We run atmospheric wafer handling cells in which one robot rides on a linear track and serves stations on both sides.
We need a single-arm wafer transfer robot for that track; the controller stands in its own cabinet.

1. Carry 1 kg (hands and wafer together), taken at the middle of the blade's screw pattern.
2. Raise and lower the blade by at least 300 mm, at 300 mm/s.
3. Move the blade in a straight line of at least 600 mm, level, without changing its heading, passing over the robot's own centre, and reach 1.4 m/s.
4. Face any direction, at 360 degrees per second.
5. Take our blades: four M4 screws on 23 x 11.5 mm, with the vacuum port in the middle.
6. Take our upper hand 64 mm above the blade's seat: three M3 on a 76 mm circle, one of them opposite the blade, and a 3 mm pin at 38.5 mm radius, 28 degrees anticlockwise from that screw, seen from above. Bring ten sensor plugs and a second vacuum line to it.
7. Bolt to the track's blocks: 24 M6 threads at x = ±102, ±119, ±136 and y = ±117, ±156 mm from the centre.
8. Everything below the arm fits in 420 x 420 mm. Height with the arm down, without hands: 950 mm at most.
9. Mass: 45 kg at most, for the track's drive.
10. Run on 200 V servo supplies with 400 W of motors in all, 24 V DC, and house vacuum 0.8 bar below atmosphere.
11. If power fails, the arm stays up and the wafer stays held.
12. Clean room: air and dust from the mechanism must not rise to the wafers.
13. Parts that wear can be reached with the robot on its track.
14. 200 robots a year, at a works cost of about 9,000 euros each.

## Design

The hard demand is the straight line of 600 mm that passes over the robot's own centre. The blade has to travel out over one side, come back across the column and go on to the other, always pointing the same way. The rest of the machine follows from how I do that.

**Reaching across the column**

A linear slide would do it, but its beam must be longer than 600 mm, so it sweeps more than 300 mm from the axis whenever the robot turns. Two equal links fold instead. With the shoulder at 90 degrees to the line of travel, the lower link ends 175 + 78 = 253 mm from the axis. Equal links of 151 mm would just give 600 mm if I stop 5 degrees short of straight. I take 175 mm, which gives 2 x 175 x cos 5° = 349 mm each way, 697 mm in all, and leaves room to adjust stations.

Motors at elbow and wrist would let the blade swivel freely. Nobody asks for that. Two more 100 W motors would bring the total to 600 W against the allowed 400 W, and put more mass and cost out on the arm. So one motor makes the reach and toothed belts do the geometry. A 72-tooth pulley fixed to the mast drives 36 teeth at the elbow, so the elbow turns twice as far as the shoulder, the other way. A 30-tooth pulley fixed to the lower link drives 60 teeth at the wrist, which undoes the rest. The blade keeps its heading by tooth count.

The belts are polyurethane with aramid cord, 15 and 12 mm wide, and run in grooves cut without play. Each has an idler on its back, pushed by a jack screw. At 16 N m the shoulder pushes the wrist with 16 / 0.35 = 46 N when the links stand across the line. The elbow then sees 46 x 0.175 = 8 N m, and its belt 8 / 0.0286 = 280 N.

For the blade to pass over the elbow, its seat must clear everything on the upper link. The tallest thing there is the cover over the lines' service loop, at 776 mm; the seat is at 779 mm. That leaves 3 mm for a flat blade and all sag.

**Lift beside the mast, lines through the middle**

A lift screw on the centre line would be the neatest load path, but the lines to the arm need that place. They make a bundle 12.7 mm thick, and the hollow reducers have a 21 mm bore. So the 16 x 10 ball screw stands behind the mast, between two size 15 rails on an extruded spine.

I allow 20 kg for everything that rises, payload included: 196 N. The 200 W motor has 0.64 N m, which makes 0.64 x 2π / 0.01 = 402 N before losses; I count on 350 N. At 300 mm/s the screw turns at 1,800 rpm, within the motor's 3,000.

The rails carry the tilt. By my estimates the lower link weighs 3.3 kg, the upper 2.3 kg and the wrist 1 kg, so the stretched arm with payload makes 16.4 N m at the shoulder. The 20 kg hang 99 mm in front of the screw that lifts them, another 19.4 N m. With block centres 85 mm apart and two blocks at each height, a block sees 35.8 / 0.085 / 2 = 211 N, against a rating of 11.4 kN.

A ball screw runs back under load, so the lift motor has a brake that closes without current. It holds through the lift belt, so both pulleys are keyed.

The mast is a 150 mm aluminium tube with a 4 mm wall. The reach motor hangs inside it; its corner reaches 65 mm from the axis and the bore's radius is 71 mm.

**More than one turn**

Turn and reach use the same drive: a 100 W motor, an 18 to 27 tooth belt and a hollow strain wave unit of 50 to 1, together 75 to 1. Buying and building one drive twice serves the cost. The motor gives 0.32 x 75 = 24 N m before losses, and I count on 16, inside the reducer's 25. Both axes are vertical, so gravity takes none of it.

I put the turning inertia with the arm out at 0.71 kg m², so 16 N m reach 360 degrees per second in 6.28 x 0.71 / 16 = 0.28 s. The motor then runs at 4,500 rpm, above its rated 3,000 but below its limit of 5,000.

To face any direction without a gap I want 380 degrees. A fixed stop and a fixed dog always allow less than 360, so the mast's dog carries a loose ring along, and the ring's lug meets a bumper 8 degrees past either end. An overrun at full speed carries ½ x 0.71 x 6.28² = 14 J. At about 400 N/mm the bumper takes that in a little over 8 mm of its 30 mm.

The lines follow the lift in a rolling loop, the turn in a slack coil of two turns inside the mast, and the elbow in a flat spiral under the raised cover. Liners that turn with the reducers' outputs keep them off the spinning bores.

**What 200 a year allows**

Castings would need patterns or dies for a dozen shapes. At 200 a year I mill the links from 6061 plate and turn the round parts from bar and tube. That shapes the arm: the lower link is a body, a pan and a lid, so that every pocket is open to a cutter and the belt can be meshed in the open. The spine is extruded instead, since one section carries rail seats and screw channel over 601 mm. The column's cover is 1.5 mm sheet, rolled in two halves that come off sideways round the mast.

The elbow and wrist turn in pairs of thin-section angular contact bearings, 50 x 66 x 8. The weight beyond the elbow tilts it with 6.1 N m; over 8 mm between centres that is a couple of about 0.8 kN. The lower belt's 280 N pull 21 mm below the pair's middle and add 0.7 kN, before the belt's pretension. Each bearing is rated at 5 kN. The shafts inside them are stainless steel with ground journals.

The column is built round the spine: rails, carriage, turn drive, ball screw and mast, then foot and base, reach drive, covers and arm. For service the skirt slides up, the hood comes off, and each shell half is held by five screws. The arm's lines part under the lower link's lid, so the arm lifts off with its belts still timed.

**Check against the brief**

- Payload: 1 kg is in the loads above. A long blade puts its mass further out than the screw pattern; sag and settling are to be tested.
- Lift: met, 340 mm between the buffers and 336 mm between the limit switches, at 300 mm/s.
- Straight line: met, 697 mm; 350 mm x 4.54 rad/s = 1.59 m/s at its fastest. The 3 mm over the cover is to be tested with a loaded blade.
- Turn: met for range, 380 degrees. Torque at 4,500 rpm is to be tested.
- Blade, upper hand, plugs, second vacuum line and track: met. Four M4 on 23 x 11.5 mm surround the port; the cup's rim is 843 - 779 = 64 mm above the seat, with three M3 on 76 mm and the pin at 38.5 mm and 28 degrees; 8 + 2 plugs and a 4 mm tube reach it; the base has the track's 24 holes.
- Space: met, 329 x 368 mm with the vacuum inlet; 841 mm high with the arm down.
- Mass: budgeted at 34 kg; to be weighed.
- Supply: met, 200 + 100 + 100 = 400 W, all at 200 V. Brake, fan, valves and switches take 24 V, and the vacuum switch reads to 1 bar below atmosphere.
- Power failure: missed, as long as the lift's only brake acts through one belt or the second vacuum line's valve shuts without current. With that belt whole the brake has 196 x 0.01 / 2π = 0.31 N m to hold; its own torque is still to be fixed above that. The blade's valve is open without current, but the second line's shuts and vents, so a wafer held by the upper hand would be let go: that valve must be normally open too, and the tube plugged while unused. A broken lift belt would let the arm down, on to the hands of anyone working under it, so before release the ball screw must get its own brake, and a sensor that sees it turn without the motor, so that the brake closes when either the power or the belt fails. Turn and reach have no brakes, so their amplifiers must short the motors' windings whenever power is cut, which isn't specified yet. The arm still runs on, at worst into its buffers, or into someone who reaches in after a stop; how far it runs on, or drops when the belt breaks, is to be tested. The model still lacks the screw's own brake, its sensor and the second open valve.
- Clean room: a fan draws air down past the mast and out through the foot. But sinking at 300 mm/s the mast displaces π x 0.075² x 0.3 m³/s = 19 m³/h, and the fan's 28 m³/h are for free air; its flow through the column must be worked out. Shoulder and wrist have labyrinth gaps and the elbow a plain narrow one, but the floating acetal ring that closes the column round the mast can touch it; particle counts are to be tested.
- Access: met. The arm must come off first for the lower belt, the mast's seal, the reach drive and the coil in the mast, and the mast too for a new ball screw or turn reducer.
- Cost: not costed; quotes must first show it within the 9,000 euros. The single reach motor, the repeated drive and parts made from stock serve it.

design.py (build123d, millimetres) builds the pieces and their assembly, and ends with product, the parts list, where each made piece names the folder of its shop programs. Its other words: bodies: what moves as one, the first standing still; joins: how the copies of a body hold; joints: a tree, each at 0 in the pose drawn; stops: copies that meet at the end of a range; couples: gears, screws, belts and cables; followers: pushed along until they touch; cables: drawn only; order: each copy with the way it comes from, and how far; show: about six seconds of the product at work; stands: false if it is held, hung or bolted down; mounted: what a wall, door or bench holds; pushed: stays until it is moved on; yearly: how many are made in a year; spec: the ratings, loads, sizes and flows of such a product; turn: leaves its place by turning; drives: what moves each axis; tools: tool points with their payload; unit: two parts of one bought reducer or screw; tolerances: datums, sizes and fits that matter, by piece. Part 1 of 5:

FILE: design.py
"""Single-arm wafer transfer robot: lift, turn and belt-coupled reach, on the slider plate of a linear track."""
from functools import cache
from math import acos, asin, atan2, cos, degrees, hypot, pi, radians, sin, sqrt, tan

from build123d import *


# ---------------------------------------------------------------- axes
LINK = 175  # shoulder to elbow, and elbow to wrist
HEADING = -29  # the radius along which the blade runs
FOLD = 63.5  # between that radius and each link
FOLD_LEAST = 5
STROKE, UNDER = 340, 5  # lift, and how far it stands above its lower stop
TURN_RANGE = 380
TURN_RUN_OUT, REACH_RUN_OUT = 8, 3  # from the ends of each range to its buffers


def polar(r, angle):
    return r * cos(radians(angle)), r * sin(radians(angle))


def ring(d, count, start=0):
    """Points on a bolt circle."""
    return [polar(d / 2, start + 360 * k / count) for k in range(count)]


def grid(x, y, centre=(0, 0)):
    """The four corners (+-x, +-y) about a centre."""
    return [(centre[0] + i * x, centre[1] + j * y) for i in (-1, 1) for j in (-1, 1)]


def pair(x, y):
    return [(-x, y), (x, y)]


def swung(points, angle):
    return [polar(hypot(x, y), degrees(atan2(y, x)) + angle) for x, y in points]


# ---------------------------------------------------------------- ISO metric screws
PITCH = {3: 0.5, 4: 0.7, 5: 0.8, 6: 1.0}
CLEAR = {3: 3.4, 4: 4.5, 5: 5.5, 6: 6.6}
COUNTERBORE = {3: 6, 4: 8, 5: 9.5, 6: 11}
CAP_HEAD = {3: (5.5, 2.5), 4: (7, 3), 5: (8.5, 4), 6: (10, 5)}  # ISO 4762: head, key
BUTTON_HEAD = {3: (5.7, 1.65, 2), 4: (7.6, 2.2, 2.5)}  # ISO 7380: head, height, key
SUNK_KEY = {3: 2, 4: 2.5}  # ISO 10642; the head is 2.24 d across
DOWEL, DOWEL_TIGHT, DOWEL_FREE = 4, 3.98, 4.02  # ISO 2338, and its reamed holes
DOWEL_SLOT = 1  # the second dowel of a pair has so much room toward the first
PLAY = 0.05  # comes off the diameter of a spigot
LEAD_IN = 0.5
NIP = 0.3  # gap under a ring that clamps two bearings, each up to 0.12 under its width
WIDE_HOLE = 3.8  # for M3 in rolled and bent covers, and where the hole is deep

# ---------------------------------------------------------------- base and column
BASE_X, BASE_Y, BASE_T = 288, 368, 15
TRACK_HOLES = [p for x in (102, 119, 136) for y in (117, 156) for p in grid(x, y)]  # M6, for the track's blocks
BASE_SLOT = (66, 142.5, 47, 20)  # x, y, length, width
BASE_SMALL_BORES = [(-51, -151), (35, -151), (101, 137)]
BASE_M4 = [(82, -125), (82, -160), (-126, -135), (139, -32), (139, -78), (137, 137)]
BASE_M6 = [(119, 79), (137, 79), (137, 57)]
FOOT_D, FOOT_T = 268, 10
FOOT_TOP = BASE_T + FOOT_T
FOOT_SCREWS = [polar(125, a) for a in (-160, -100, -80, -20, 0, 20, 40, 140)]
FOOT_DOWELS = pair(70, -50)
SHELL_D, SHELL_T, SHELL_Z = 270, 1.5, 137
SHELL_BORE = SHELL_D - 2 * SHELL_T
SHELL_SEAM, SHELL_GAP, SHELL_EDGE = 40, 0.2, 5  # two halves: where they meet, the gap there and the screws beside it, all in degrees
RING_T, RING_SCREW_Y, RING_LUG = 8, 101, 6  # closes the shell's lower end
RING_MOTOR_NOTCH, RING_PAD_Y = [(-119.6, -21), (-119.6, 47), (-108, 59), (-90, 59), (-90, -21)], (-56, -21)  # round the lift motor, and over the socket panel
SKIRT_D, SKIRT_T, SKIRT_H = 239, 1, 120
SKIRT_FROM, SKIRT_ARC, SKIRT_SCREW_Z = 51, 202, (78, 102)  # clockwise from the spine to the socket panel
SKIRT_NOTCH, SKIRT_PARK_Z = (6, 12), 7  # arc and height of the finger notch over the panel's foot; the hole that it hangs by when it is up
HOOD_X, HOOD_H, HOOD_FOOT = -122.5, 111, (-8, 20)  # covers the lift motor
HOOD_SCREWS, HOOD_END_SCREWS = [(HOOD_X - 6, -2), (HOOD_X - 6, 14)], [(100, 30), (100, 95)]  # in the foot plate and the spine's flank
TOP_D, TOP_Z, TOP_T, TOP_SPIGOT = 274, 626, 12, 7
SHELL_LOW_SCREWS = [SHELL_SEAM - SHELL_EDGE, SHELL_SEAM - 180 + SHELL_EDGE]  # of one half
SHELL_TOP_SCREWS = SHELL_LOW_SCREWS + [SHELL_SEAM - 90]
FRAME_H = TOP_Z - FOOT_TOP
POST_W, POST_T, POST_R, POST_SCREW = 35, 12, 112, 10
POST_ANGLES = (-40, -130)
POST_SCREWS = [p for a in POST_ANGLES for p in swung([(POST_R, -POST_SCREW), (POST_R, POST_SCREW)], a)]
MAST_D, MAST_WALL = 150, 4
SEAL_ID, SEAL_OD, SEAL_SEAT, SEAL_T = 151, 163, 166, 4
RETAINER_OD, RETAINER_SCREWS = 184, ring(175, 6, 30)

# ---------------------------------------------------------------- lift
RAIL_X, RAIL_Y, RAIL_Z, RAIL_L, RAIL_W, RAIL_H = 48, 106, 95, 500, 15, 15  # size 15 profile rail
RAIL_HOLES = [RAIL_Z + 10 + 60 * k for k in range(9)]
RAIL_SINK = 5.3
BLOCK_H, BLOCK_W, BLOCK_L, BLOCK_PITCH = 28, 34, 61.4, 26
BLOCK_Z = (136, 221)
SHOULDER_X = RAIL_X + RAIL_W / 2  # the rails lie against these shoulders
SPINE_FLANK = 74
SPINE_HALF = [(0, 121), (29, 121, 3), (29, RAIL_Y), (SHOULDER_X, RAIL_Y), (SHOULDER_X, 104), (68, 104, 1.5), (68, 74, 1), (78, 74, 1), (78, 84, 1),
              (SPINE_FLANK, 87, 2), (SPINE_FLANK, 108, 2), (66, 113, 5), (50, 121.5, 5), (26, 129, 5), (5, 129, 1), (5, 133.4, 0.5), (0, 133.4)]
SPINE_WINGS, SPINE_TOP_SCREWS = pair(73, 79), pair(33, 122)
SPINE_SCREWS, SPINE_DOWELS = pair(50, 113.5) + SPINE_WINGS, pair(36, 116)
SCREW_Y, SCREW_Z, SCREW_L, LEAD = 99, 85, 526, 10  # 16 x 10 ball screw; SCREW_Z is its lower shoulder
NUT_D, NUT_L, NUT_FLANGE = 28, 57, 10
NUT_SCREWS = [polar(19, a) for a in (0, 45, 135, 180, 225, 315)]
ANVIL_FRONT, ANVIL_DOWEL_X = 79, 47.5
ANVIL_SCREW_X, BUFFERS = 38, pair(56, 70)
BUFFER_D, BUFFER_H, BUFFER_STUD = 15, 20, (4, 7.5)  # for lift and reach; the stud's thread and length
BEARING_BLOCK_T, END_BLOCK_T = 20, 15
THRUST_SEAT, END_SEAT = 28, 26  # a pair of angular contact bearings 7001, and a bearing 6000
CAP_SCREWS, CAP_T = grid(13.5, 13.5), 4
TABLE_TOP, TABLE_T, TABLE_R = 255, 15, 71
TABLE_Z = TABLE_TOP - TABLE_T
END_BLOCK_Z = TABLE_TOP + STROKE - UNDER + BUFFER_H
PLATE_W, PLATE_T, PLATE_Z = 132, 12, SCREW_Z + BUFFER_H + UNDER
PLATE_Y = RAIL_Y - BLOCK_H - PLATE_T  # front face of the carriage plate
BLOCK_SCREWS = [p for z in BLOCK_Z for x in (-RAIL_X, RAIL_X) for p in grid(BLOCK_PITCH / 2, BLOCK_PITCH / 2, (x, z))]
GUSSET_T, GUSSET_L, GUSSET_H = 10, 56, 70
GUSSET_TOP, GUSSET_BACK = (12, 44), (22, 56)  # screws, from the gusset's corner
TABLE_SCREWS = pair(RAIL_X, PLATE_Y + PLATE_T / 2) + pair(24, PLATE_Y + PLATE_T / 2)
TABLE_GUSSET_SCREWS = [p for y in GUSSET_TOP for p in pair(RAIL_X, PLATE_Y - y)]
TABLE_DOWELS = pair(10, PLATE_Y + PLATE_T / 2)
LIFT_CENTRES, LIFT_BELT_ANGLE = 115, 220
LIFT_MOTOR_XY = (polar(LIFT_CENTRES, LIFT_BELT_ANGLE)[0], SCREW_Y + polar(LIFT_CENTRES, LIFT_BELT_ANGLE)[1])
LIFT_STANDOFFS, LIFT_STANDOFF_L, LIFT_PLATE_T = [(-22, -38), (22, -38), (39, -17), (-12, 38)], 30, 6  # from the motor's axis
LIFT_SLACK, LIFT_TAKE_UP = 4.5, 1.5  # the motor slides so far toward the screw, and away from it
LIFT_PULLEY_Z = 32  # the hub's end
KEYS = {10: (3, 16, 1.8, 1.4), 14: (5, 20, 3, 2.3)}  # DIN 6885 A by shaft: width, length, depth in the shaft and in the hub
LIFT_SWITCHES = (221, 243, 569)  # bottom, home, top; the outer two trip before the buffers are met
LIFT_FLAG_SCREWS = [(54, 8), (62, 8)]  # along and beside the radius to the first post

# ---------------------------------------------------------------- rotary drive, alike for turn and reach; z = 0 is the reducer's seat
REDUCER_OD, REDUCER_FLANGE, REDUCER_BODY, REDUCER_DEPTH = 95, 8, 74, 25.5  # hollow strain wave unit, size 20
REDUCER_OUT, REDUCER_IN, REDUCER_RATIO = 19, -31.5, 50
REDUCER_SCREWS, OUTPUT_SCREWS, INPUT_SCREWS = ring(84, 12), ring(46, 8), ring(27.5, 6)
OUTPUT_D, OUTPUT_PILOT, INPUT_D, REDUCER_BORE = 62, 31, 34, 21
DRIVE_CENTRES, DRIVE_BELT_Z = 43.17, -38  # suits a belt of 40 teeth
DRIVE_STANDOFFS, DRIVE_STANDOFF_L = [(52, -30), (52, 30), (-14, 44), (-14, -44)], 40
MOTOR_PLATE_T = 5
MOTOR_Z = -TABLE_T - DRIVE_STANDOFF_L - MOTOR_PLATE_T
TURN_DRIVE_ANGLE = 90
LINER_D, LINER_WALL, LINER_Z, LINER_TOP = 18, 1, -86, 29
FLAG_R, FLAG_SCREW_Z, FLAG_MOUTH = 18.5, 3.5, 5
FLAG_CLOCK = 90  # puts the flag's edge in the beam at the middle of each range
SWITCH_SCREWS = pair(3.5, 8)
SERVO_100 = dict(frame=40, length=95, flange=5, pilot=30, spigot=2.5, circle=46, screw=4, shaft=8, out=25, leads=(25, 82))
SERVO_200 = dict(frame=60, length=136, flange=6, pilot=50, spigot=3, circle=70, screw=5, shaft=14, out=30, leads=(39, 122))

# ---------------------------------------------------------------- end stops
BUMPER_D, BUMPER_H, BUMPER_STUD = 20, 30, (6, 9)  # turn: 14 J at full speed, with the arm out, squash one by 8.3 mm at 3.3 kN
STOP_R, STOP_Z, STOP_RING_OD, STOP_LUG = 64, 12, 104, 23  # the bumpers' circle and height, the ring, and the angle from its lug's middle to a bumper's
STOP_RING_SWING = TURN_RANGE / 2 + TURN_RUN_OUT + STOP_LUG - 180
BUMPER_ANGLE, TURN_STOP_H = 180 - STOP_RING_SWING - STOP_LUG, STOP_Z + BUMPER_D / 2
TURN_STOP_SCREWS = [polar(STOP_R, a) for a in (-72, -22, 22, 72)]
REACH_STOP_R, REACH_STOP_Z, REACH_DOG = 38.5, 672, 25  # reach, inside the shoulder pulley: 2.7 J squash a buffer by 3.9 mm at 1.4 kN
DOG_AT, DOG_BORE = -90, 64  # the pulley's dog stands at the middle of the lower link's range
BUFFER_ANGLE = 90 + FOLD_LEAST - REACH_RUN_OUT - REACH_DOG
REACH_STOP_SCREWS = [polar(REACH_STOP_R, a) for a in (-22, 0, 22)]

# ---------------------------------------------------------------- belts, HTD 5M
BELT_PITCH, BELT_LAND, BELT_BACK = 5, 0.572, 1.17
TOOTH_W, TOOTH_H, TIP_R, TOOTH_LEAD_IN = 3, 2.05, 0.45, 0.3
ARM_GROOVE, DRIVE_GROOVE = TOOTH_W, TOOTH_W + 0.2  # the arm's pulleys are cut with no gap; ahead of a reducer the usual play does no harm
LIFT_TEETH, MOTOR_TEETH, INPUT_TEETH = 24, 18, 27
SHOULDER_TEETH, ELBOW_TEETH, POST_TEETH, WRIST_TEETH = 72, 36, 30, 60
LOWER_BELT, UPPER_BELT = (635, 15, 86), (600, 12, 91)  # length, width, the idler's place along the link
ROLLER_D, ROLLER_W, ROLLER_MID = 50, 17, 15.5  # the idlers run on the belts' backs; the belt's middle from the bracket's sole
IDLER_D, IDLER_W, IDLER_Z, IDLER_WASHER = 22, 7, 7.5, 1.6  # two bearings 608 in each
ROLLER_HUB, ROLLER_HUB_H = 28, 1  # on both faces
ROLLER_GROOVE, ROLLER_GROOVE_W = 23, 1.1  # for a circlip DIN 472, 22 x 1
IDLER_PLATE, IDLER_L, IDLER_Y, IDLER_SCREW = 5, 34, (-7, 16), 11
IDLER_SLIDE, JACK_L = 5, 20
PULLEY_HUB, PULLEY_FLANGE, PULLEY_FACE = 8, 1.5, 11  # bought pulleys
PULLEY_MID = PULLEY_HUB + PULLEY_FLANGE + PULLEY_FACE / 2

# ---------------------------------------------------------------- mast
MAST_Z, MAST_RIM, MAST_SPIGOT_ID = TABLE_TOP + REDUCER_OUT, 4, 130
MAST_FOOT_T, MAST_FOOT_H, MAST_FLOOR = 20, 36, 26
MAST_NECK, MAST_NECK_D, MAST_DOG_Z, MAST_DOG_X = 16, 74, 4, 55  # under the foot, a dog passes over the turn's bumpers
BUSH_SEAT, BUSH_BORE, BUSH_HEAD, BUSH_HEAD_H, BUSH_FLARE = 30, 15.5, 37, 4, 9
TUBE_FOOT = MAST_Z + MAST_NECK + MAST_RIM
HEAD_TOP, HEAD_BOSS, HEAD_H = 652, 2, 24
MAST_L = HEAD_TOP - HEAD_BOSS - MAST_RIM - TUBE_FOOT
MAST_SCREW_ANGLES, MAST_SCREW_LOW, MAST_SCREW_HIGH = range(0, 360, 45), 9, MAST_L - 12.5
SHOULDER_PULLEY_SCREWS = ring(102.5, 12, DOG_AT)[1:]  # none at the dog, so the pulley fits one way only
SHOULDER_PULLEY_ID, SHOULDER_PULLEY_OD = 96, 118
SHOULDER_RIB_D, SHOULDER_RIB_T = 126, 4
MAZE_GAP, MAZE_DEPTH = 0.5, 2.5  # labyrinths at shoulder and wrist: a turning rim dips into a recess
COIL_R, COIL_Z, COIL_TOP, COIL_TURN = 52, 300, 450, 720  # the slack coil of the lines in the mast
BUNDLE_D, BUNDLE_CLIP = 12.7, 12  # its six lines as they lie together, and the P-clips that squeeze them at both ends
HANGER_Y, HANGER_FOOT, HANGER_SCREWS, ANCHOR_H = (-40, -24), 17, [(0, -36), (0, -28)], 46.5
P_CLIP_W, P_CLIP_T, P_CLIP_BEND, P_CLIP_SCREW, P_CLIP_END, P_CLIP_LEGS = 10, 1.2, 1, 8, 13, 2.6  # screw and legs' end from the bundle's side; both legs together

# ---------------------------------------------------------------- lower link; x runs from the shoulder to the elbow
LOWER_W, PAN_Z, LOWER_Z, LOWER_TOP = 156, 656, 680, 707
FLOOR, WALL = 5, 5
LOWER_LID_X, LOWER_LID_T = 108, 3
LOWER_LID_SCREWS = [(96, -73), (96, 73), (-33, -65), (-33, 65), (-73, 0)]
PAN_SCREWS = [polar(71.5, 135), polar(71.5, 225), *grid(45, 71.5, (95, 0)), *[(LINK + x, y) for x, y in (polar(71.5, 45), polar(71.5, -45))]]
PAN_DOWELS, PAN_BOSS_R = [(0, 71.5), (LINK, -71.5)], 6
SHOULDER_HUB_Z, WEB_Z, WEB_TOP, SHOULDER_SPIGOT = 686, 691, 697, 36
LOWER_TEETH_Z, LOWER_FACE = 669.5, 17
BEARING_ID, BEARING_OD, BEARING_W = 50, 66, 8  # thin-section bearing
BEARING_IN_SEAT, BEARING_OUT_SEAT = 54, 62
RELIEF_D, RELIEF_L = 49.6, 2  # where the ground journals end
ELBOW_RING_D, ELBOW_RING_TOP, ELBOW_RING_CIRCLE, ELBOW_RING_COUNT = 116, 713, 107, 6
ELBOW_RING_SCREWS, RING_NOTCH_W, RING_NOTCH_H = ring(ELBOW_RING_CIRCLE, ELBOW_RING_COUNT), 10, 3.5
COLLAR_AT, COLLAR_D, COLLAR_H = polar(66, -5.5), 10, 6  # from the elbow
ELBOW_BORE, ELBOW_FLANGE, ELBOW_SPIGOT, ELBOW_SHAFT_Z = 36, 72, 44, 693
ELBOW_PULLEY_SCREWS, ELBOW_FLANGE_SCREWS = ring(43, 6), ring(60, 6, 30)
ELBOW_POST_D, ELBOW_POST_BORE, ELBOW_POST_TOP, ELBOW_POST_FOOT = 34, 22, 745, 6
POST_FOOT_D, POST_FOOT_SCREWS, POST_RECESS, POST_NOTCH = 54, ring(42, 4, 45), 1, 16  # elbow and wrist posts
POST_PULLEY_SCREWS, POST_PULLEY_TOP, BUSHING_SEAT = ring(28, 4, 45), 751.5, 19
LOWER_CLIP, UPPER_CLIPS, UPPER_LANE = 107, (72, 112), -13  # cable clips along the floors of both links
CONNECTOR_X, CONNECTOR_L, CONNECTOR_H, DROP_X = 36, 18, 6, 78  # the arm's lines part in the tray, and then drop into the pan
TRAY_R, TRAY_END, DROP_Y, BELT_WINDOW = 67, 103, -7, (82, -44)
LOWER_BOND, UPPER_BOND = (40, 50), (60, 26)

# ---------------------------------------------------------------- upper link; x runs from the elbow to the wrist
UPPER_W, UPPER_Z, UPPER_LID_Z, UPPER_TOP = 116, 722, 753, 760
TERRACES, TERRACE_W, TERRACE_DROP = 5, 8, 0.3
UPPER_LID_SCREWS = [(-24, 45.5, 1), (104.5, 53, TERRACES), (LINK + 38, 38, TERRACES)]  # x, +-y, terrace
UPPER_LID_PIN = (10.5, 50)
COVER_X, COVER_W, COVER_R, COVER_CORNER, COVER_H, COVER_WALL = 63, 68, 57, 7, 16, 2.5
COVER_LUG, COVER_LUG_T, COVER_LUG_H, COVER_LUG_X = 10, 8, 9, 49.5  # one at the round end, and one on the far side
LID_HOLE, LID_NECK, LID_WINDOW_X = 40, (-1, 14), 45  # under the cover: over the post pulley, over the belt, and where the lines go down
SERVICE_CLIP, SERVICE_CLIP_AT, SERVICE_DROP_X = 8, (36, -20), 54.5  # holds the end of the elbow's service loop
UPPER_TEETH_Z, UPPER_FACE = 735.5, 14
WRIST_BEARING_Z, WRIST_NECK, WRIST_POST_BORE = 736, 82, 30
WRIST_CLAMP_SCREWS, WRIST_CLAMP_T, WRIST_PULLEY_SCREWS = ring(40, 4), 4, ring(74, 6, 0)
WRIST_PIN_D, WRIST_PIN_L, WRIST_PIN_DEPTH, WRIST_PIN_R, WRIST_PIN_ANGLE = 3, 8, 4.5, 37, 30  # clocks the flange on its pulley

# ---------------------------------------------------------------- wrist; the blade points along -y
WRIST_Z, WRIST_FLANGE_D, WRIST_BORE = 783, 108, 36
WRIST_BODY_D, WRIST_FLANGE_Z = 90, UPPER_TOP - TERRACES * TERRACE_DROP - MAZE_DEPTH + MAZE_GAP
CUP_PILOT, CUP_PILOT_H = 58, 2
CUP_BORE, CUP_OD, CUP_RIM, CUP_FOOT, CUP_H = 61, 69, 84, 92, 60
CUP_FOOT_T, CUP_FLOOR, CUP_RIM_T, CUP_SILL, CUP_SLOT, CUP_FLAT, CUP_GATE = 5, 6, 5, 8, 19.5, 42, 40
CUP_RIM_HOLES, CUP_PIN = ring(76, 3, 90), polar(38.5, 118)
CUP_SCREWS = [(38, -11.5), (38, 11.5)]
CLAMP_SCREWS = [(-38.7, -15.5), (-38.7, 15.5)]
MOUNT_SCREWS = [polar(38.7, a) for a in (-135, -90, -45)]
SIDE_SCREWS = grid(37.7, 32)
CENTRE_SCREWS = [(6, -22), (6, 22)]
MOUNT_W, MOUNT_BACK, MOUNT_STEP, MOUNT_FRONT = 83, -46.5, -51, -85.5
MOUNT_BOTTOM, MOUNT_SEAT, MOUNT_LEDGE, MOUNT_TOP = -15, -4, 2, 10  # from the wrist flange's top; a flat blade passes 3 over the raised cover
POCKET_W, POCKET_BACK, POCKET_R, POCKET_STEP = 66, -61, 12, 2
MOUNT_BOND = (12, -53)
PORT = (0, -75)
BLADE_HOLES, LEDGE_HOLES = grid(11.5, 5.75, PORT), grid(37, 11.5, (0, -69))
PASSAGE_X, PASSAGE_Y, PASSAGE_Z = -34, -55, -10.5
SHEET, THIN_SHEET, THICK_SHEET = 1.5, 1, 3
GUARD_X, GUARD_ANGLE, GUARD_L = 43, 60, 41
CLAMP_X, CLAMP_W, CLAMP_SPAN, CLAMP_RISE, CLAMP_END = -52, 16.7, 9, 5, 21
FERRITE_AT, FERRITE_ANGLE, FERRITE_D, FERRITE_L = (-50.5, 40), 60, 19.5, 35
HOLDER_AT, HOLDER_ANGLE = (-73, 13), 135
WIRE_Z = 12
PLUGS = [((-19, 163), 100), ((2, 161), 175), ((23, 143), 104), ((12, 148), 160), ((35, 132), 17), ((44, 111), 55), ((39, 85), 0), ((8, 139), -90)]  # root, heading
SHIELDED = 4  # this one of the plugs has a metal shell
LONG_PLUGS = [((-42, 109), 200), ((-43, 98), 222)]

# ---------------------------------------------------------------- electrics and vacuum
FAN_AT, FAN_W, FAN_HOLE, FAN_H = (0, 10), 60, 57, 15
FAN_SCREWS = grid(25, 25, FAN_AT)
BOARD_AT, BOARD_X, BOARD_Y, BOARD_T, BOARD_STANDOFF = (70, 4), 70, 100, 1.6, 8
BOARD_HOLES, BOARD_CORNER, CELL_AT = grid(30, 45), 4, (13, 5)
BOARD_PLUGS = {"controller": (0, 43), "lift encoder": (-22.5, 30), "turn encoder": (-22.5, 20), "reach encoder": (-22.5, 10), "wrist": (-21, 0),
               "fan": (-26, -10), "turn home": (-24, -20), "reach home": (-24, -30), "valve 1": (-17, -42), "valve 2": (-5, -42), "vacuum switch": (10, -42),
               "bottom": (24, -33), "home": (24, -23), "top": (24, -13)}
PANEL_X, PANEL_Y, PANEL_W, PANEL_H, PANEL_FOOT = -108, -45, 42, HOOD_H, 22
SOCKET_Z, SOCKET_D, SOCKET_SCREWS = (80, 45), 20, grid(10, 10)  # power, signals
PANEL_TUBE_Z, PANEL_TUBE_HOLE = 18, 8
PANEL_SCREWS, EARTH_AT, FOOT_BOND = [(15, -12), (15, 12)], (-64, -60), (-34, -92)
MANIFOLD_R, MANIFOLD_ANGLE, MANIFOLD_L, MANIFOLD_W, MANIFOLD_H = 60, -70, 56, 36, 18
MANIFOLD_PORT, MANIFOLD_PORT_Z, VALVE_X, VALVE_SCREW, SENSOR_X = 11, 8, (16, 28), 5.5, 41
VENT_Z = 14.5
MANIFOLD_SCREWS = [(38, -12), (51, 2)]
INLET_SCREWS, INLET_AT, INLET_Z = [(-128, -96), (-136, -78)], (-172, -108), 18.5
LOOP_X, LOOP_Y, LOOP_R, LOOP_W, LOOP_SCREW = -12, -95, 37, 38, 15.5  # the rolling loop: its middle, its outer radius, and its clamps
LOOP_FIXED_X, LOOP_MOVING_X = LOOP_X - LOOP_R, LOOP_X + LOOP_R
LOOP_FIXED_Z, LOOP_MOVING_Z, LOOP_TOP = 296, 166, 345
GUIDE_SHEET, GUIDE_SCREW_Z, GUIDE_TAB = 2, (272, 595), 16
FENCE_Y, FENCE_END, FENCE_Z = -78.5, -2, (316, 560)  # stands between the loop and the mast
LOOP_BACK_TOP, LOOP_BRACKET_SCREWS = 285, [(10, -50), (10, -60)]


# ================================================================ features
UP, DOWN = (Align.CENTER, Align.CENTER, Align.MIN), (Align.CENTER, Align.CENTER, Align.MAX)


def level(z):
    return Plane.XY.offset(z)


def top(points, z):
    """Places on a face that looks up."""
    return [Pos(x, y, z) for x, y in points]


def under(points, z):
    """Places on a face that looks down."""
    return [Pos(x, y, z) * Rot(180, 0, 0) for x, y in points]


def front(points, y, way=-1):
    """Places (x, z) on a face that looks along -y, or along +y."""
    return [Pos(x, y, z) * Rot(-90 * way, 0, 0) for x, z in points]


def side(points, x, way=1):
    """Places (y, z) on a face that looks along +x, or along -x."""
    return [Pos(x, y, z) * Rot(0, 90 * way, 0) for y, z in points]


def radial(r, z, angles):
    return [Rot(0, 0, a) * Pos(r, 0, z) * Rot(0, 90, 0) for a in angles]


def about(points, x, y=0):
    return [(u + x, v + y) for u, v in points]


def chamfered(profile):
    """Corners (d, z) of a turned section, from a list in which (d, z, c) is a corner with a chamfer c."""
    corners = []
    for k, (d, z, *c) in enumerate(profile):
        for other in (profile[k - 1], profile[(k + 1) % len(profile)]) if c else ():
            share = c[0] / hypot((other[0] - d) / 2, other[1] - z)
            corners.append((d + (other[0] - d) * share, z + (other[1] - z) * share))
        corners += [] if c else [(d, z)]
    return corners


def section(profile):
    """The half section of a round piece, to revolve about z."""
    return Face(Wire.make_polygon([(d / 2, 0, z) for d, z in chamfered(profile)]))


def outline(corners):
    """A flat shape through corners (x, y); (x, y, r) is a rounded one."""
    face = Face(Wire.make_polygon([c[:2] for c in corners]))
    for x, y, *r in corners:
        if r and r[0]:
            face = face.fillet_2d(r[0], [face.vertices().sort_by_distance((x, y, 0))[0]])
    return face if face.normal_at().Z > 0 else -face


def whole(half):
    """Corners of a shape that is symmetric about y, from its right half."""
    return half[1:-1] + [(-x, *rest) for x, *rest in half[-2:0:-1]]


def cut(profile, places):
    tool = Solid.revolve(section(profile), 360, Axis.Z)
    with Locations(*places):
        add(tool, mode=Mode.SUBTRACT)


def drill(d, depth, places, blind=False):
    cut([(0, 0), (d, 0), (d, -depth), (0, -depth - 0.3 * d * blind)], places)


def tap(m, depth, places, through=False):
    """A tapped hole; a blind one is drilled four pitches deeper than its thread."""
    core, end = m - PITCH[m], depth + 4 * PITCH[m]
    cut([(0, 0), (m, 0), (m, -depth)] + ([(0, -depth)] if through else [(core, -depth), (core, -end), (0, -end - 0.3 * core)]), places)


def counterbore(m, sunk, depth, places):
    cut([(0, 0), (COUNTERBORE[m], 0), (COUNTERBORE[m], -sunk), (CLEAR[m], -sunk), (CLEAR[m], -depth), (0, -depth)], places)


def countersink(m, depth, places):
    head = 2.24 * m
    cut([(0, 0.5), (head + 1, 0.5), (CLEAR[m], (CLEAR[m] - head) / 2), (CLEAR[m], -depth), (0, -depth)], places)


def seat(d, depth, places):
    """A bore that fits, with its lead-in."""
    cut([(0, 0), (d + 2 * LEAD_IN, 0), (d, -LEAD_IN), (d, -depth), (0, -depth)], places)


def dowel_slot(d, depth, place):
    with BuildSketch() as slot:
        SlotCenterToCenter(DOWEL_SLOT, d)
    extrude(place * slot.sketch, -depth, mode=Mode.SUBTRACT)


def dowel_seats(depth, places, blind=False):
    """For two dowels along x: a reamed hole places the piece, and a slot clocks it."""
    drill(DOWEL_FREE, depth, places[:1], blind)
    dowel_slot(DOWEL_FREE, depth, places[1])


def sector(inner, outer, angle, length):
    """The part of a ring, about +x, between two buffers of a length whose middles stand at plus and minus an angle."""
    wedge = outline(about([(0, 0)] + [polar(2 * outer, angle * k / 2) for k in range(-2, 3)], length / 2 / sin(radians(angle))))
    with BuildSketch() as plan:
        Circle(outer)
        Circle(inner, mode=Mode.SUBTRACT)
        add(wedge, mode=Mode.INTERSECT)
    return plan.sketch


def buffer_seats(r, z, angle, length):
    """Places on the two ends of such a sector."""
    return [Rot(0, 0, way * angle) * front([(r, z)], -way * length / 2, way)[0] for way in (-1, 1)]


def pitch_d(teeth):
    return teeth * BELT_PITCH / pi


def tip_d(teeth):
    return round(pitch_d(teeth) - 2 * BELT_LAND, 2)


def groove_centres(teeth, width):
    """The centres of the floor of the groove on +x, and of the tooth tip beside it."""
    floor, tip, apart = tip_d(teeth) / 2 - TOOTH_H + width / 2, tip_d(teeth) / 2 - TIP_R, width / 2 + TIP_R
    x = (floor**2 + tip**2 - apart**2) / (2 * floor)
    return Vector(floor, 0), Vector(x, sqrt(tip**2 - x**2))


def grooves(teeth, z, width):
    """The grooves of a 5M pulley at a height, the first on +x: a round floor that runs into round tooth tips."""
    floor, tip = groove_centres(teeth, width)
    flank, crest = floor + (tip - floor).normalized() * width / 2, tip + tip.normalized() * TIP_R
    with BuildSketch() as groove:
        with BuildLine():
            CenterArc(floor, width / 2, 180, -(flank - floor).get_angle(Vector(-1, 0)))
            ThreePointArc(flank, tip + (flank + crest - tip * 2).normalized() * TIP_R, crest)
            Polyline(crest, (crest.X + 1, crest.Y), (crest.X + 1, 0))
            mirror(about=Plane.XZ)
        make_face()
    with BuildSketch(level(z)) as sketch:
        with PolarLocations(0, teeth):
            add(groove.sketch)
    return sketch.sketch


def link_shape(width, z):
    with BuildSketch(level(z)) as sketch:
        with Locations((LINK / 2, 0)):
            SlotCenterToCenter(LINK, width)
    return sketch.sketch


def bent(start, heading, legs, t):
    """The section of bent sheet: legs are straights and (angle, inner radius) bends; the metal lies to the left of the path."""
    at, left, right = Vector(*start), [], []
    for leg in legs:
        along, across = Vector(*polar(1, heading)), Vector(*polar(1, heading + 90))
        if isinstance(leg, tuple):
            angle, r = leg
            centre = at + across * (r + t if angle > 0 else -r)
            for edges, first in ((right, at), (left, at + across * t)):
                edges.append(Edge.make_three_point_arc(*[centre + (first - centre).rotate(Axis.Z, angle * f) for f in (0, 0.5, 1)]))
            heading += angle
        else:
            right.append(Edge.make_line(at, at + along * leg))
            left.append(Edge.make_line(at + across * t, at + across * t + along * leg))
        at = right[-1] @ 1
    return Face(Wire([*right, *left, Edge.make_line(right[0] @ 0, left[0] @ 0), Edge.make_line(right[-1] @ 1, left[-1] @ 1)]))


def belt_path(wheels):
    """Wheels (x, y, r) anticlockwise, r negative for an idler on the back: for each, the heading on to it, the angle of wrap and the run that follows."""
    runs = []
    for (x0, y0, r0), (x1, y1, r1) in zip(wheels, wheels[1:] + wheels[:1]):
        run = sqrt(hypot(x1 - x0, y1 - y0) ** 2 - (r1 - r0) ** 2)
        runs.append((atan2(y1 - y0, x1 - x0) - atan2(r1 - r0, run), run))
    return [(runs[k - 1][0], ((runs[k][0] - runs[k - 1][0]) * r / abs(r)) % (2 * pi) * r / abs(r), runs[k][1]) for k, (_, _, r) in enumerate(wheels)]


def arm_wheels(first, second, belt):
    """The two pulleys of a link, and the idler where it draws the belt tight."""
    low, high = 15, 60
    for _ in range(30):
        y = (low + high) / 2
        wheels = [(0, 0, pitch_d(first) / 2), (LINK, 0, pitch_d(second) / 2), (belt[2], y, -ROLLER_D / 2 - BELT_BACK)]
        length = sum(wrap * r + run for (_, wrap, run), (_, _, r) in zip(belt_path(wheels), wheels))
        low, high = (y, high) if length > belt[0] else (low, y)
    return wheels


LOWER_WHEELS, UPPER_WHEELS = arm_wheels(SHOULDER_TEETH, ELBOW_TEETH, LOWER_BELT), arm_wheels(POST_TEETH, WRIST_TEETH, UPPER_BELT)
LOWER_IDLER, UPPER_IDLER = LOWER_WHEELS[2][:2], UPPER_WHEELS[2][:2]


def tooth_lag(wheels, first, second):
    """The angle by which the second pulley's grooves are set back, so that a whole number of teeth lies on the straight run."""
    (_, _, r0), (_, _, r1), _ = wheels
    (_, _, run), (heading, _, _), _ = belt_path(wheels)
    length = run + r1 * (radians(second + 90) - heading) - r0 * (radians(first + 90) - heading)
    return round(degrees((length - BELT_PITCH * round(length / BELT_PITCH)) / r1), 1)


ELBOW_LAG, WRIST_LAG = tooth_lag(LOWER_WHEELS, FOLD, 2 * FOLD), tooth_lag(UPPER_WHEELS, -2 * FOLD, 90 - FOLD)


def idler_screws(x, y):
    return [(x - IDLER_SCREW, y), (x + IDLER_SCREW, y)]


def idler_slots(at):
    with BuildSketch() as slots:
        with Locations(*idler_screws(*at)):
            SlotCenterToCenter(IDLER_SLIDE, CLEAR[4], rotation=90)
    return slots.sketch


# ================================================================ base and column
def make_base_plate():
    with BuildPart() as plate:
        with BuildSketch():
            RectangleRounded(BASE_X, BASE_Y, 1.5)
            x, y, length, width = BASE_SLOT
            with Locations((x, -y), (x, y)):
                SlotOverall(length, width, rotation=90, mode=Mode.SUBTRACT)
            with Locations(FAN_AT):
                Circle(FAN_HOLE / 2, mode=Mode.SUBTRACT)
        extrude(amount=BASE_T)
        counterbore(6, 6.5, BASE_T, top(TRACK_HOLES, BASE_T))
        counterbore(5, 5.5, BASE_T, top(BASE_SMALL_BORES, BASE_T))
        tap(4, 8, top(BASE_M4 + INLET_SCREWS, BASE_T))
        tap(6, BASE_T, top(BASE_M6 + FOOT_SCREWS, BASE_T), through=True)
        drill(DOWEL_TIGHT, 8, top(FOOT_DOWELS, BASE_T), blind=True)
    return plate.part


MANIFOLD_HOLES = swung(about(MANIFOLD_SCREWS, MANIFOLD_R), MANIFOLD_ANGLE)


def make_foot_plate():
    with BuildPart() as plate:
        with BuildSketch():
            Circle(FOOT_D / 2)
            with Locations(FAN_AT):
                Circle(FAN_HOLE / 2, mode=Mode.SUBTRACT)
            with Locations((0, SCREW_Y)):
                Circle(24, mode=Mode.SUBTRACT)  # lets the lift belt pass under its pulley
        extrude(amount=FOOT_T)
        drill(CLEAR[6], FOOT_T, top(FOOT_SCREWS, FOOT_T))
        counterbore(5, 5.2, FOOT_T, under(SPINE_SCREWS + POST_SCREWS, 0))
        dowel_seats(FOOT_T, top(SPINE_DOWELS, FOOT_T))
        dowel_seats(FOOT_T, top(FOOT_DOWELS, FOOT_T))
        tap(4, FOOT_T, top(FAN_SCREWS + about(LIFT_STANDOFFS, *LIFT_MOTOR_XY) + about(PANEL_SCREWS, PANEL_X, PANEL_Y) + MANIFOLD_HOLES + [EARTH_AT, FOOT_BOND], FOOT_T), through=True)
        tap(3, FOOT_T, top(about(BOARD_HOLES, *BOARD_AT) + HOOD_SCREWS, FOOT_T), through=True)
    return plate.part


ANVIL_HEIGHTS = (SCREW_Z - BEARING_BLOCK_T / 2, END_BLOCK_Z + END_BLOCK_T / 2)
SPINE_SEATS, SPINE_SEAT_DEPTH = front(pair(ANVIL_DOWEL_X, ANVIL_HEIGHTS[0] - FOOT_TOP), RAIL_Y), 8  # for the bearing block's dowels
RING_MID = SHELL_Z + RING_T / 2


def make_spine():
    """The extruded back of the frame, with two rail seats and a channel for the ball screw"""
    with BuildPart() as spine:
        extrude(outline(whole(SPINE_HALF)), FRAME_H)
        tap(4, 8, front([p for z in RAIL_HOLES for p in pair(RAIL_X, z - FOOT_TOP)], RAIL_Y))
        tap(5, 10, front([p for z in ANVIL_HEIGHTS for p in pair(ANVIL_SCREW_X, z - FOOT_TOP)], RAIL_Y))
        ring_screw = [(RING_SCREW_Y, RING_MID - FOOT_TOP)]
        tap(3, 6, side(HOOD_END_SCREWS + ring_screw, -SPINE_FLANK, -1) + side(ring_screw, SPINE_FLANK), through=True)
        tap(5, 13, under(SPINE_SCREWS, 0) + top(SPINE_WINGS, FRAME_H))
        tap(4, 10, top(SPINE_TOP_SCREWS, FRAME_H))
        drill(DOWEL_TIGHT, 8, under(SPINE_DOWELS, 0), blind=True)
        dowel_seats(SPINE_SEAT_DEPTH, SPINE_SEATS, blind=True)
    return spine.part


SKIRT_SEAT = SKIRT_D / 2 - SKIRT_T


def make_post():
    """Its outer face is arched to carry the skirt"""
    with BuildPart() as post:
        with BuildSketch():
            with Locations((-POST_T / 2, 0)):
                Rectangle(2 * POST_T, POST_W, align=(Align.MIN, Align.CENTER))
            with Locations(Pos(-POST_R, 0) * Rot(0, 0, 180)):
                Circle(SKIRT_SEAT, mode=Mode.INTERSECT)
        extrude(amount=FRAME_H)
        ends = [(0, -POST_SCREW), (0, POST_SCREW)]
        tap(5, 13, under(ends, 0) + top(ends, FRAME_H))
        tap(3, 6.5, side([(0, z) for z in SKIRT_SCREW_Z], SKIRT_SEAT - POST_R))
        tap(3, 6.5, side([(u, z + v - FOOT_TOP) for z in LIFT_SWITCHES for u, v in SWITCH_SCREWS], -POST_T / 2, -1))
        drill(CLEAR[3], 2 * POST_T, side([(0, z - FOOT_TOP) for z in GUIDE_SCREW_Z], POST_T))
    return post.part


TOP_SPIGOT_D = SHELL_BORE - 0.5
TOP_PLATE = [(MAST_D + 3, 0), (TOP_SPIGOT_D, 0, LEAD_IN), (TOP_SPIGOT_D, TOP_SPIGOT), (TOP_D, TOP_SPIGOT), (TOP_D, TOP_T, 0.5),
             (SEAL_SEAT, TOP_T, LEAD_IN), (SEAL_SEAT, TOP_T - SEAL_T), (MAST_D + 3, TOP_T - SEAL_T)]


def both_halves(angles):
    return [angle + turn for turn in (0, 180) for angle in angles]


def make_top_plate():
    with BuildPart() as plate:
        revolve(section(TOP_PLATE), Axis.Z)
        counterbore(5, 5.2, TOP_T, top(SPINE_WINGS + POST_SCREWS, TOP_T))
        counterbore(4, 4.2, TOP_T, top(SPINE_TOP_SCREWS, TOP_T))
        tap(3, 6, top(RETAINER_SCREWS, TOP_T))
        tap(3, 7.5, radial(TOP_SPIGOT_D / 2, TOP_SPIGOT / 2, both_halves(SHELL_TOP_SCREWS)))
    return plate.part


SHELL_H = TOP_Z + TOP_SPIGOT - SHELL_Z
SHELL_FROM, SHELL_ARC = SHELL_SEAM - SHELL_GAP / 2, 180 - SHELL_GAP
SHELL_HOLES = [(a, SHELL_H - TOP_SPIGOT / 2) for a in SHELL_TOP_SCREWS] + [(a, RING_T / 2) for a in SHELL_LOW_SCREWS]  # angle, height


def rolled(d, t, height, start, arc, mode=Mode.ADD):
    """A wall of rolled sheet, clockwise from an angle."""
    wall = Plane.XZ.rotated((0, 0, start - arc)) * outline([(d / 2 - t, 0), (d / 2, 0), (d / 2, height), (d / 2 - t, height)])
    revolve(wall, Axis.Z, arc, mode=mode)


def make_shell():
    """One of two halves, which come off sideways."""
    with BuildPart() as shell:
        rolled(SHELL_D, SHELL_T, SHELL_H, SHELL_FROM, SHELL_ARC)
        drill(WIDE_HOLE, 2 * SHELL_T, [p for a, z in SHELL_HOLES for p in radial(SHELL_D / 2, z, [a])])
    return shell.part


def make_shell_ring():
    """Holds the shell's lower edge, and shuts the gap to skirt, panel and hood, so that the fan draws through the mast's seal"""
    with BuildPart() as closure:
        with BuildSketch():
            Circle(TOP_SPIGOT_D / 2)
            Circle(SKIRT_D / 2 + 0.3, mode=Mode.SUBTRACT)
            with Locations((PANEL_X + THICK_SHEET, RING_PAD_Y[0])):
                Rectangle(15, RING_PAD_Y[1] - RING_PAD_Y[0], align=(Align.MAX, Align.MIN))
            add(outline(RING_MOTOR_NOTCH), mode=Mode.SUBTRACT)
            with Locations((0, RING_SCREW_Y)):  # its ends lie on the spine's flanks
                Rectangle(2 * SPINE_FLANK, SHELL_D / 2, mode=Mode.SUBTRACT)
            with Locations(*pair(SPINE_FLANK + RING_LUG + 10, RING_SCREW_Y - 3.5)):  # room for the heads
                Rectangle(20, 20, align=(Align.CENTER, Align.MIN), mode=Mode.SUBTRACT)
        extrude(amount=RING_T)
        drill(CLEAR[3], RING_LUG, [at for way in (-1, 1) for at in side([(RING_SCREW_Y, RING_T / 2)], way * (SPINE_FLANK + RING_LUG), way)])
        tap(3, 7.5, radial(TOP_SPIGOT_D / 2, RING_T / 2, both_halves(SHELL_LOW_SCREWS)))
    return closure.part


SKIRT_SCREWS = [(a, z) for a in POST_ANGLES for z in SKIRT_SCREW_Z]  # angle, height
SKIRT_HOLES = SKIRT_SCREWS + [(POST_ANGLES[1], SKIRT_PARK_Z)]


def make_skirt():
    """Closes the foot of the column, set back under the shell."""
    arc, height = SKIRT_NOTCH
    with BuildPart() as skirt:
        rolled(SKIRT_D, SKIRT_T, SKIRT_H, SKIRT_FROM, SKIRT_ARC)
        rolled(SKIRT_D + SKIRT_T, 2 * SKIRT_T, height, SKIRT_FROM - SKIRT_ARC + arc, 2 * arc, Mode.SUBTRACT)
        drill(WIDE_HOLE, 2 * SKIRT_T, [p for a, z in SKIRT_HOLES for p in radial(SKIRT_D / 2, z, [a])])
    return skirt.part


def make_motor_hood():
    """Closes the foot between socket panel and spine"""
    t, (start, end) = SHEET, HOOD_FOOT
    slant, slant_heading, last_heading = 40, 56, 10
    last = (-SPINE_FLANK - HOOD_X - t - 3 * t * (1 - sin(radians(last_heading))) - slant * cos(radians(slant_heading))) / cos(radians(last_heading))
    legs = [PANEL_X - 1 - HOOD_X - 2 * t, (-90, t), 74.5, (slant_heading - 90, t), slant, (last_heading - slant_heading, t), last, (90 - last_heading, t), 11]
    with BuildPart() as hood:
        wall = bent((PANEL_X - 1, PANEL_Y + PANEL_W / 2 + t), 180, legs, t)
        extrude(level(2 * t) * wall, HOOD_H - 2 * t, dir=(0, 0, 1))
        extrude(Plane.XZ.offset(-start) * bent((HOOD_X, 2 * t), -90, [(-90, t), 8.5], t), end - start, dir=(0, 1, 0))
        drill(WIDE_HOLE, t, top(HOOD_SCREWS, t) + side(HOOD_END_SCREWS, -SPINE_FLANK - t, -1))
    return hood.part


MAST_SEAL = [(SEAL_ID, 0, LEAD_IN), (SEAL_OD, 0, LEAD_IN), (SEAL_OD, SEAL_T - 0.2), (SEAL_ID, SEAL_T - 0.2, LEAD_IN)]


def make_mast_seal():
    """Floats in the top plate and centres itself on the mast"""
    with BuildPart() as seal:
        revolve(section(MAST_SEAL), Axis.Z)
    return seal.part


def make_seal_retainer():
    with BuildPart() as retainer:
        with BuildSketch():
            Circle(RETAINER_OD / 2)
            Circle(MAST_D / 2 + 2, mode=Mode.SUBTRACT)
            with Locations(*RETAINER_SCREWS):
                Circle(CLEAR[3] / 2, mode=Mode.SUBTRACT)
        extrude(amount=SHEET)
    return retainer.part


# ================================================================ lift
def anvil(thickness, heel):
    """What both blocks of the ball screw share: the outline, whose heels lie on the rail seats, and two screws into the spine."""
    half = [(0, ANVIL_FRONT), (47, ANVIL_FRONT, 3.5), (47, 62, 2), (65, 62, 2), (65, 98, 2), (heel, 98, 3.5), (heel, RAIL_Y, 0.5), (32, RAIL_Y, 0), (27, RAIL_Y - 2.5, 3), (26, 119, 2), (0, 119)]
    extrude(outline([(x, y - SCREW_Y, *r) for x, y, *r in whole(half)]), thickness)
    drill(CLEAR[5], RAIL_Y - ANVIL_FRONT, front(pair(ANVIL_SCREW_X, thickness / 2), ANVIL_FRONT - SCREW_Y))


def make_bearing_block():
    with BuildPart() as block:
        anvil(BEARING_BLOCK_T, SHOULDER_X - 1.5)
        drill(DOWEL_TIGHT, 8, front(pair(ANVIL_DOWEL_X, BEARING_BLOCK_T / 2), RAIL_Y - SCREW_Y, 1), blind=True)  # the dowels place the screw, and take the lift's load
        seat(THRUST_SEAT, 16 - NIP, top([(0, 0)], BEARING_BLOCK_T))  # for two bearings
        drill(24, BEARING_BLOCK_T, top([(0, 0)], BEARING_BLOCK_T))
        tap(4, 9, top(CAP_SCREWS, BEARING_BLOCK_T))
        tap(4, 9, top(about(BUFFERS, 0, -SCREW_Y), BEARING_BLOCK_T))
    return block.part

def make_end_block():
    with BuildPart() as block:
        anvil(END_BLOCK_T, SHOULDER_X - PLAY)  # it is centred by the rails' shoulders
        seat(END_SEAT, END_BLOCK_T, under([(0, 0)], 0))  # the bearing floats here
        tap(4, 9, under(about(BUFFERS, 0, -SCREW_Y), 0))
    return block.part


def make_bearing_cap():
    with BuildPart() as cap:
        with BuildSketch():
            RectangleRounded(38, 38, 5)
            Circle(12, mode=Mode.SUBTRACT)
        extrude(amount=CAP_T)
        drill(CLEAR[4], CAP_T, top(CAP_SCREWS, CAP_T))
    return cap.part


SCREW_SPACER = [(12.1, 0, 0.3), (17, 0, 0.3), (17, 8, 0.3), (12.1, 8, 0.3)]


def make_screw_spacer():
    with BuildPart() as spacer:
        revolve(section(SCREW_SPACER), Axis.Z)
    return spacer.part


def motor_screws(servo):
    return ring(servo["circle"], 4, 45)


def make_lift_motor_plate():
    with BuildPart() as plate:
        with BuildSketch():
            add(outline([(-31, -47, 7), (30, -47, 7), (47, -20, 7), (36, 33, 7), (-16, 47, 7), (-31, 28, 7)]))
            with Locations(*about(LIFT_STANDOFFS, *polar((LIFT_SLACK - LIFT_TAKE_UP) / 2, LIFT_BELT_ANGLE))):
                SlotCenterToCenter(LIFT_SLACK + LIFT_TAKE_UP, CLEAR[4], rotation=LIFT_BELT_ANGLE, mode=Mode.SUBTRACT)  # tensions the belt
        extrude(amount=LIFT_PLATE_T)
        seat(SERVO_200["pilot"], LIFT_PLATE_T, top([(0, 0)], LIFT_PLATE_T))
        tap(5, LIFT_PLATE_T, top(motor_screws(SERVO_200), LIFT_PLATE_T), through=True)
    return plate.part


PLATE_GUSSET_SCREWS = [p for z in GUSSET_BACK for p in pair(RAIL_X, TABLE_Z - z)]


def make_carriage_plate():
    """Built lying down: y is the height above its lower edge, and z = 0 bears on the blocks."""
    height = TABLE_Z - PLATE_Z
    with BuildPart() as plate:
        with BuildSketch():
            Rectangle(PLATE_W, height, align=(Align.CENTER, Align.MIN))
            with Locations((0, height / 2 - 4)):
                RectangleRounded(50, 82, 12, mode=Mode.SUBTRACT)
        extrude(amount=PLATE_T)
        counterbore(4, 4.5, PLATE_T, top(about(BLOCK_SCREWS, 0, -PLATE_Z), PLATE_T))
        counterbore(5, 5.5, PLATE_T, under(about(PLATE_GUSSET_SCREWS, 0, -PLATE_Z), 0))
        tap(5, 12, front([(x, PLATE_T / 2) for x, _ in TABLE_SCREWS], height, 1))
        drill(DOWEL_TIGHT, 8, front([(x, PLATE_T / 2) for x, _ in TABLE_DOWELS], height, 1), blind=True)
    return plate.part


def make_gusset():
    """Built lying down: x runs under the table, y down the carriage plate."""
    with BuildPart() as gusset:
        extrude(outline([(0, 0), (GUSSET_L, 0), (GUSSET_L, 18, 4), (18, GUSSET_H, 4), (0, GUSSET_H)]), GUSSET_T)
        tap(5, 11.5, front([(x, GUSSET_T / 2) for x in GUSSET_TOP], 0))
        tap(5, 11.5, side([(y, GUSSET_T / 2) for y in GUSSET_BACK], 0, -1))
    return gusset.part


def make_carriage_table():
    back = PLATE_Y + PLATE_T - 0.5
    with BuildPart() as table:
        with BuildSketch():
            add(outline(whole([(0, 0), (TABLE_R, 0), (PLATE_W / 2 - 1, back, 3), (26, back, 3.5), (26, SCREW_Y + 19, 5), (0, SCREW_Y + 19)])))
            Circle(TABLE_R)
        extrude(amount=TABLE_T)
        seat(REDUCER_BODY, TABLE_T, top([(0, 0)], TABLE_T))
        tap(3, 9, top(REDUCER_SCREWS, TABLE_T))
        seat(NUT_D + 0.2, TABLE_T, top([(0, SCREW_Y)], TABLE_T))  # the nut finds its own place
        tap(5, TABLE_T, top(about(NUT_SCREWS, 0, SCREW_Y), TABLE_T), through=True)
        tap(6, TABLE_T, top(TURN_STOP_SCREWS, TABLE_T), through=True)
        counterbore(5, 5.2, TABLE_T, top(TABLE_SCREWS + TABLE_GUSSET_SCREWS, TABLE_T))
        dowel_seats(TABLE_T, top(TABLE_DOWELS, TABLE_T))
        tap(4, 9.5, under(swung(DRIVE_STANDOFFS, TURN_DRIVE_ANGLE) + LOOP_BRACKET_SCREWS, 0))
        tap(3, 7, under(swung(LIFT_FLAG_SCREWS, POST_ANGLES[0]), 0))
    return table.part


LIFT_FLAG = dict(root=49, bend_from=70, bend_to=88, tip=97, wide=12, drop=16, blade=4)


def make_lift_flag():
    """Under the table; x is the radius, and its blade passes through the three switches."""
    f, t = LIFT_FLAG, THIN_SHEET
    with BuildPart() as flag:
        extrude(Plane.YZ.offset(f["bend_from"]) * bent((f["wide"], 0), 180, [f["wide"] - 1.5 * t, (90, t), f["drop"] - 2 * t], t), f["bend_to"] - f["bend_from"], dir=(1, 0, 0))
        with Locations((f["root"], f["blade"], -t)):
            Box(f["bend_from"] - f["root"], f["wide"] - f["blade"], t, align=Align.MIN)
        with Locations((f["bend_to"], -t / 2, -f["drop"])):
            Box(f["tip"] - f["bend_to"], t, f["drop"] - f["blade"], align=Align.MIN)
        drill(CLEAR[3], t, top(LIFT_FLAG_SCREWS, 0))
    return flag.part


# ================================================================ rotary drives and mast
def make_motor_plate():
    with BuildPart() as plate:
        with BuildSketch():
            add(outline([(64, -22, 7), (64, 22, 7), (58, 36, 7), (-21, 52, 7), (-30, 12, 7), (-30, -12, 7), (-21, -52, 7), (58, -36, 7)]))
            Circle(LINER_D / 2 + 2, mode=Mode.SUBTRACT)
            with Locations(*DRIVE_STANDOFFS):
                SlotCenterToCenter(2, CLEAR[4], mode=Mode.SUBTRACT)  # tensions the belt
        extrude(amount=MOTOR_PLATE_T)
        seat(SERVO_100["pilot"], MOTOR_PLATE_T, under([(DRIVE_CENTRES, 0)], 0))
        tap(4, MOTOR_PLATE_T, under(about(motor_screws(SERVO_100), DRIVE_CENTRES), 0), through=True)
        tap(3, MOTOR_PLATE_T, under([(u - FLAG_R, -v) for u, v in SWITCH_SCREWS] + HANGER_SCREWS, 0), through=True)
    return plate.part


INPUT_PULLEY_Z = DRIVE_BELT_Z - PULLEY_FACE / 2
INPUT_WEB = REDUCER_IN - INPUT_PULLEY_Z
INPUT_PULLEY = [(REDUCER_BORE, 0, 0.3), (tip_d(INPUT_TEETH), 0, TOOTH_LEAD_IN), (tip_d(INPUT_TEETH), PULLEY_FACE), (45, PULLEY_FACE), (45, INPUT_WEB + 3, 0.5),
                (INPUT_D, INPUT_WEB + 3, LEAD_IN), (INPUT_D, INPUT_WEB), (REDUCER_BORE, INPUT_WEB)]


def make_input_pulley():
    with BuildPart() as pulley:
        revolve(section(INPUT_PULLEY), Axis.Z)
        extrude(grooves(INPUT_TEETH, 0, DRIVE_GROOVE), PULLEY_FACE, mode=Mode.SUBTRACT)
        drill(CLEAR[3], INPUT_WEB, under(INPUT_SCREWS, 0))
    return pulley.part


CABLE_LINER = [(LINER_D - 2 * LINER_WALL, 0, 0.3), (LINER_D, 0, 0.3), (LINER_D, LINER_TOP - LINER_Z, 0.3), (LINER_D - 2 * LINER_WALL, LINER_TOP - LINER_Z, 0.3)]


def make_cable_liner():
    """Turns with the reducer's output, and keeps the cables off its spinning bore."""
    with BuildPart() as liner:
        revolve(section(CABLE_LINER), Axis.Z)
    return liner.part


LINER_SEAT = LINER_D + 0.06
LINER_BORE = LINER_D - 2 * LINER_WALL
HOME_FLAG = [(LINER_SEAT, 0), (LINER_BORE, 0), (LINER_BORE, -1), (LINER_BORE + 2, -3.5), (LINER_BORE + 6, -FLAG_MOUTH), (28, -FLAG_MOUTH, 0.5), (28, 7),
             (2 * FLAG_R + 1.5, 7), (2 * FLAG_R + 1.5, 18), (2 * FLAG_R - 1.5, 18), (2 * FLAG_R - 1.5, 9), (LINER_SEAT, 9, LEAD_IN)]


def make_home_flag():
    """It goes over the liner's end up to a shoulder, and its flared mouth keeps the lines off that edge."""
    with BuildPart() as flag:
        revolve(section(HOME_FLAG), Axis.Z)
        with Locations((0, 0, 9)):
            Box(60, 30, 10, align=(Align.CENTER, Align.MIN, Align.MIN), mode=Mode.SUBTRACT)  # half the rim goes; its edge is home
        tap(3, 6, radial(14, FLAG_SCREW_Z, [-90]), through=True)
    return flag.part


STOP_RING_H = REDUCER_OUT + MAST_NECK - 0.4
STOP_INNER, STOP_OUTER = STOP_R - BUMPER_D / 2, STOP_R + BUMPER_D / 2


def make_stop_ring():
    """Floats round the reducer's flange: the mast's dog carries its lug on until that meets a bumper, flat on both sides."""
    lug = sector(REDUCER_OD / 2, STOP_OUTER, STOP_LUG, BUMPER_H).rotate(Axis.Z, 180)
    with BuildPart() as stop:
        with BuildSketch() as plan:
            Circle(STOP_RING_OD / 2)
            add(lug)
            fillet(plan.vertices().group_by(Axis.X)[1], 3.5)
        extrude(amount=STOP_RING_H)
        seat(REDUCER_OD + 0.3, STOP_RING_H, under([(0, 0)], 0))
    return stop.part


BUMPER_SEATS = buffer_seats(STOP_R, STOP_Z, BUMPER_ANGLE, BUMPER_H)


def make_turn_stop():
    """Lies on the table, and backs a bumper with each end."""
    m, stud = BUMPER_STUD
    with BuildPart() as block:
        extrude(sector(STOP_INNER, STOP_OUTER, BUMPER_ANGLE, BUMPER_H), TURN_STOP_H)
        tap(m, stud + 1.6, BUMPER_SEATS)
        counterbore(6, 6.5, TURN_STOP_H, top(TURN_STOP_SCREWS, TURN_STOP_H))
    return block.part


REACH_STOP_H, BUFFER_SEATS = WEB_Z - REACH_STOP_Z, buffer_seats(REACH_STOP_R, BUFFER_D / 2, BUFFER_ANGLE, BUFFER_H)


def make_reach_stop():
    """Hangs from the lower link's web, against its hub, and backs a buffer with each end."""
    m, stud = BUFFER_STUD
    with BuildPart() as block:
        extrude(sector(OUTPUT_D / 2 + 0.1, SHOULDER_PULLEY_ID / 2 - 1, BUFFER_ANGLE, BUFFER_H), REACH_STOP_H)
        tap(m, stud + 1.1, BUFFER_SEATS)
        tap(6, REACH_STOP_H, top(REACH_STOP_SCREWS, REACH_STOP_H), through=True)
    return block.part


STOP_COLLAR = [(5.3, 0), (COLLAR_D, 0, 0.3), (COLLAR_D, COLLAR_H, 0.3), (5.3, COLLAR_H)]


def make_stop_collar():
    """A setting gauge stops against it when the elbow is zeroed."""
    with BuildPart() as collar:
        revolve(section(STOP_COLLAR), Axis.Z)
    return collar.part
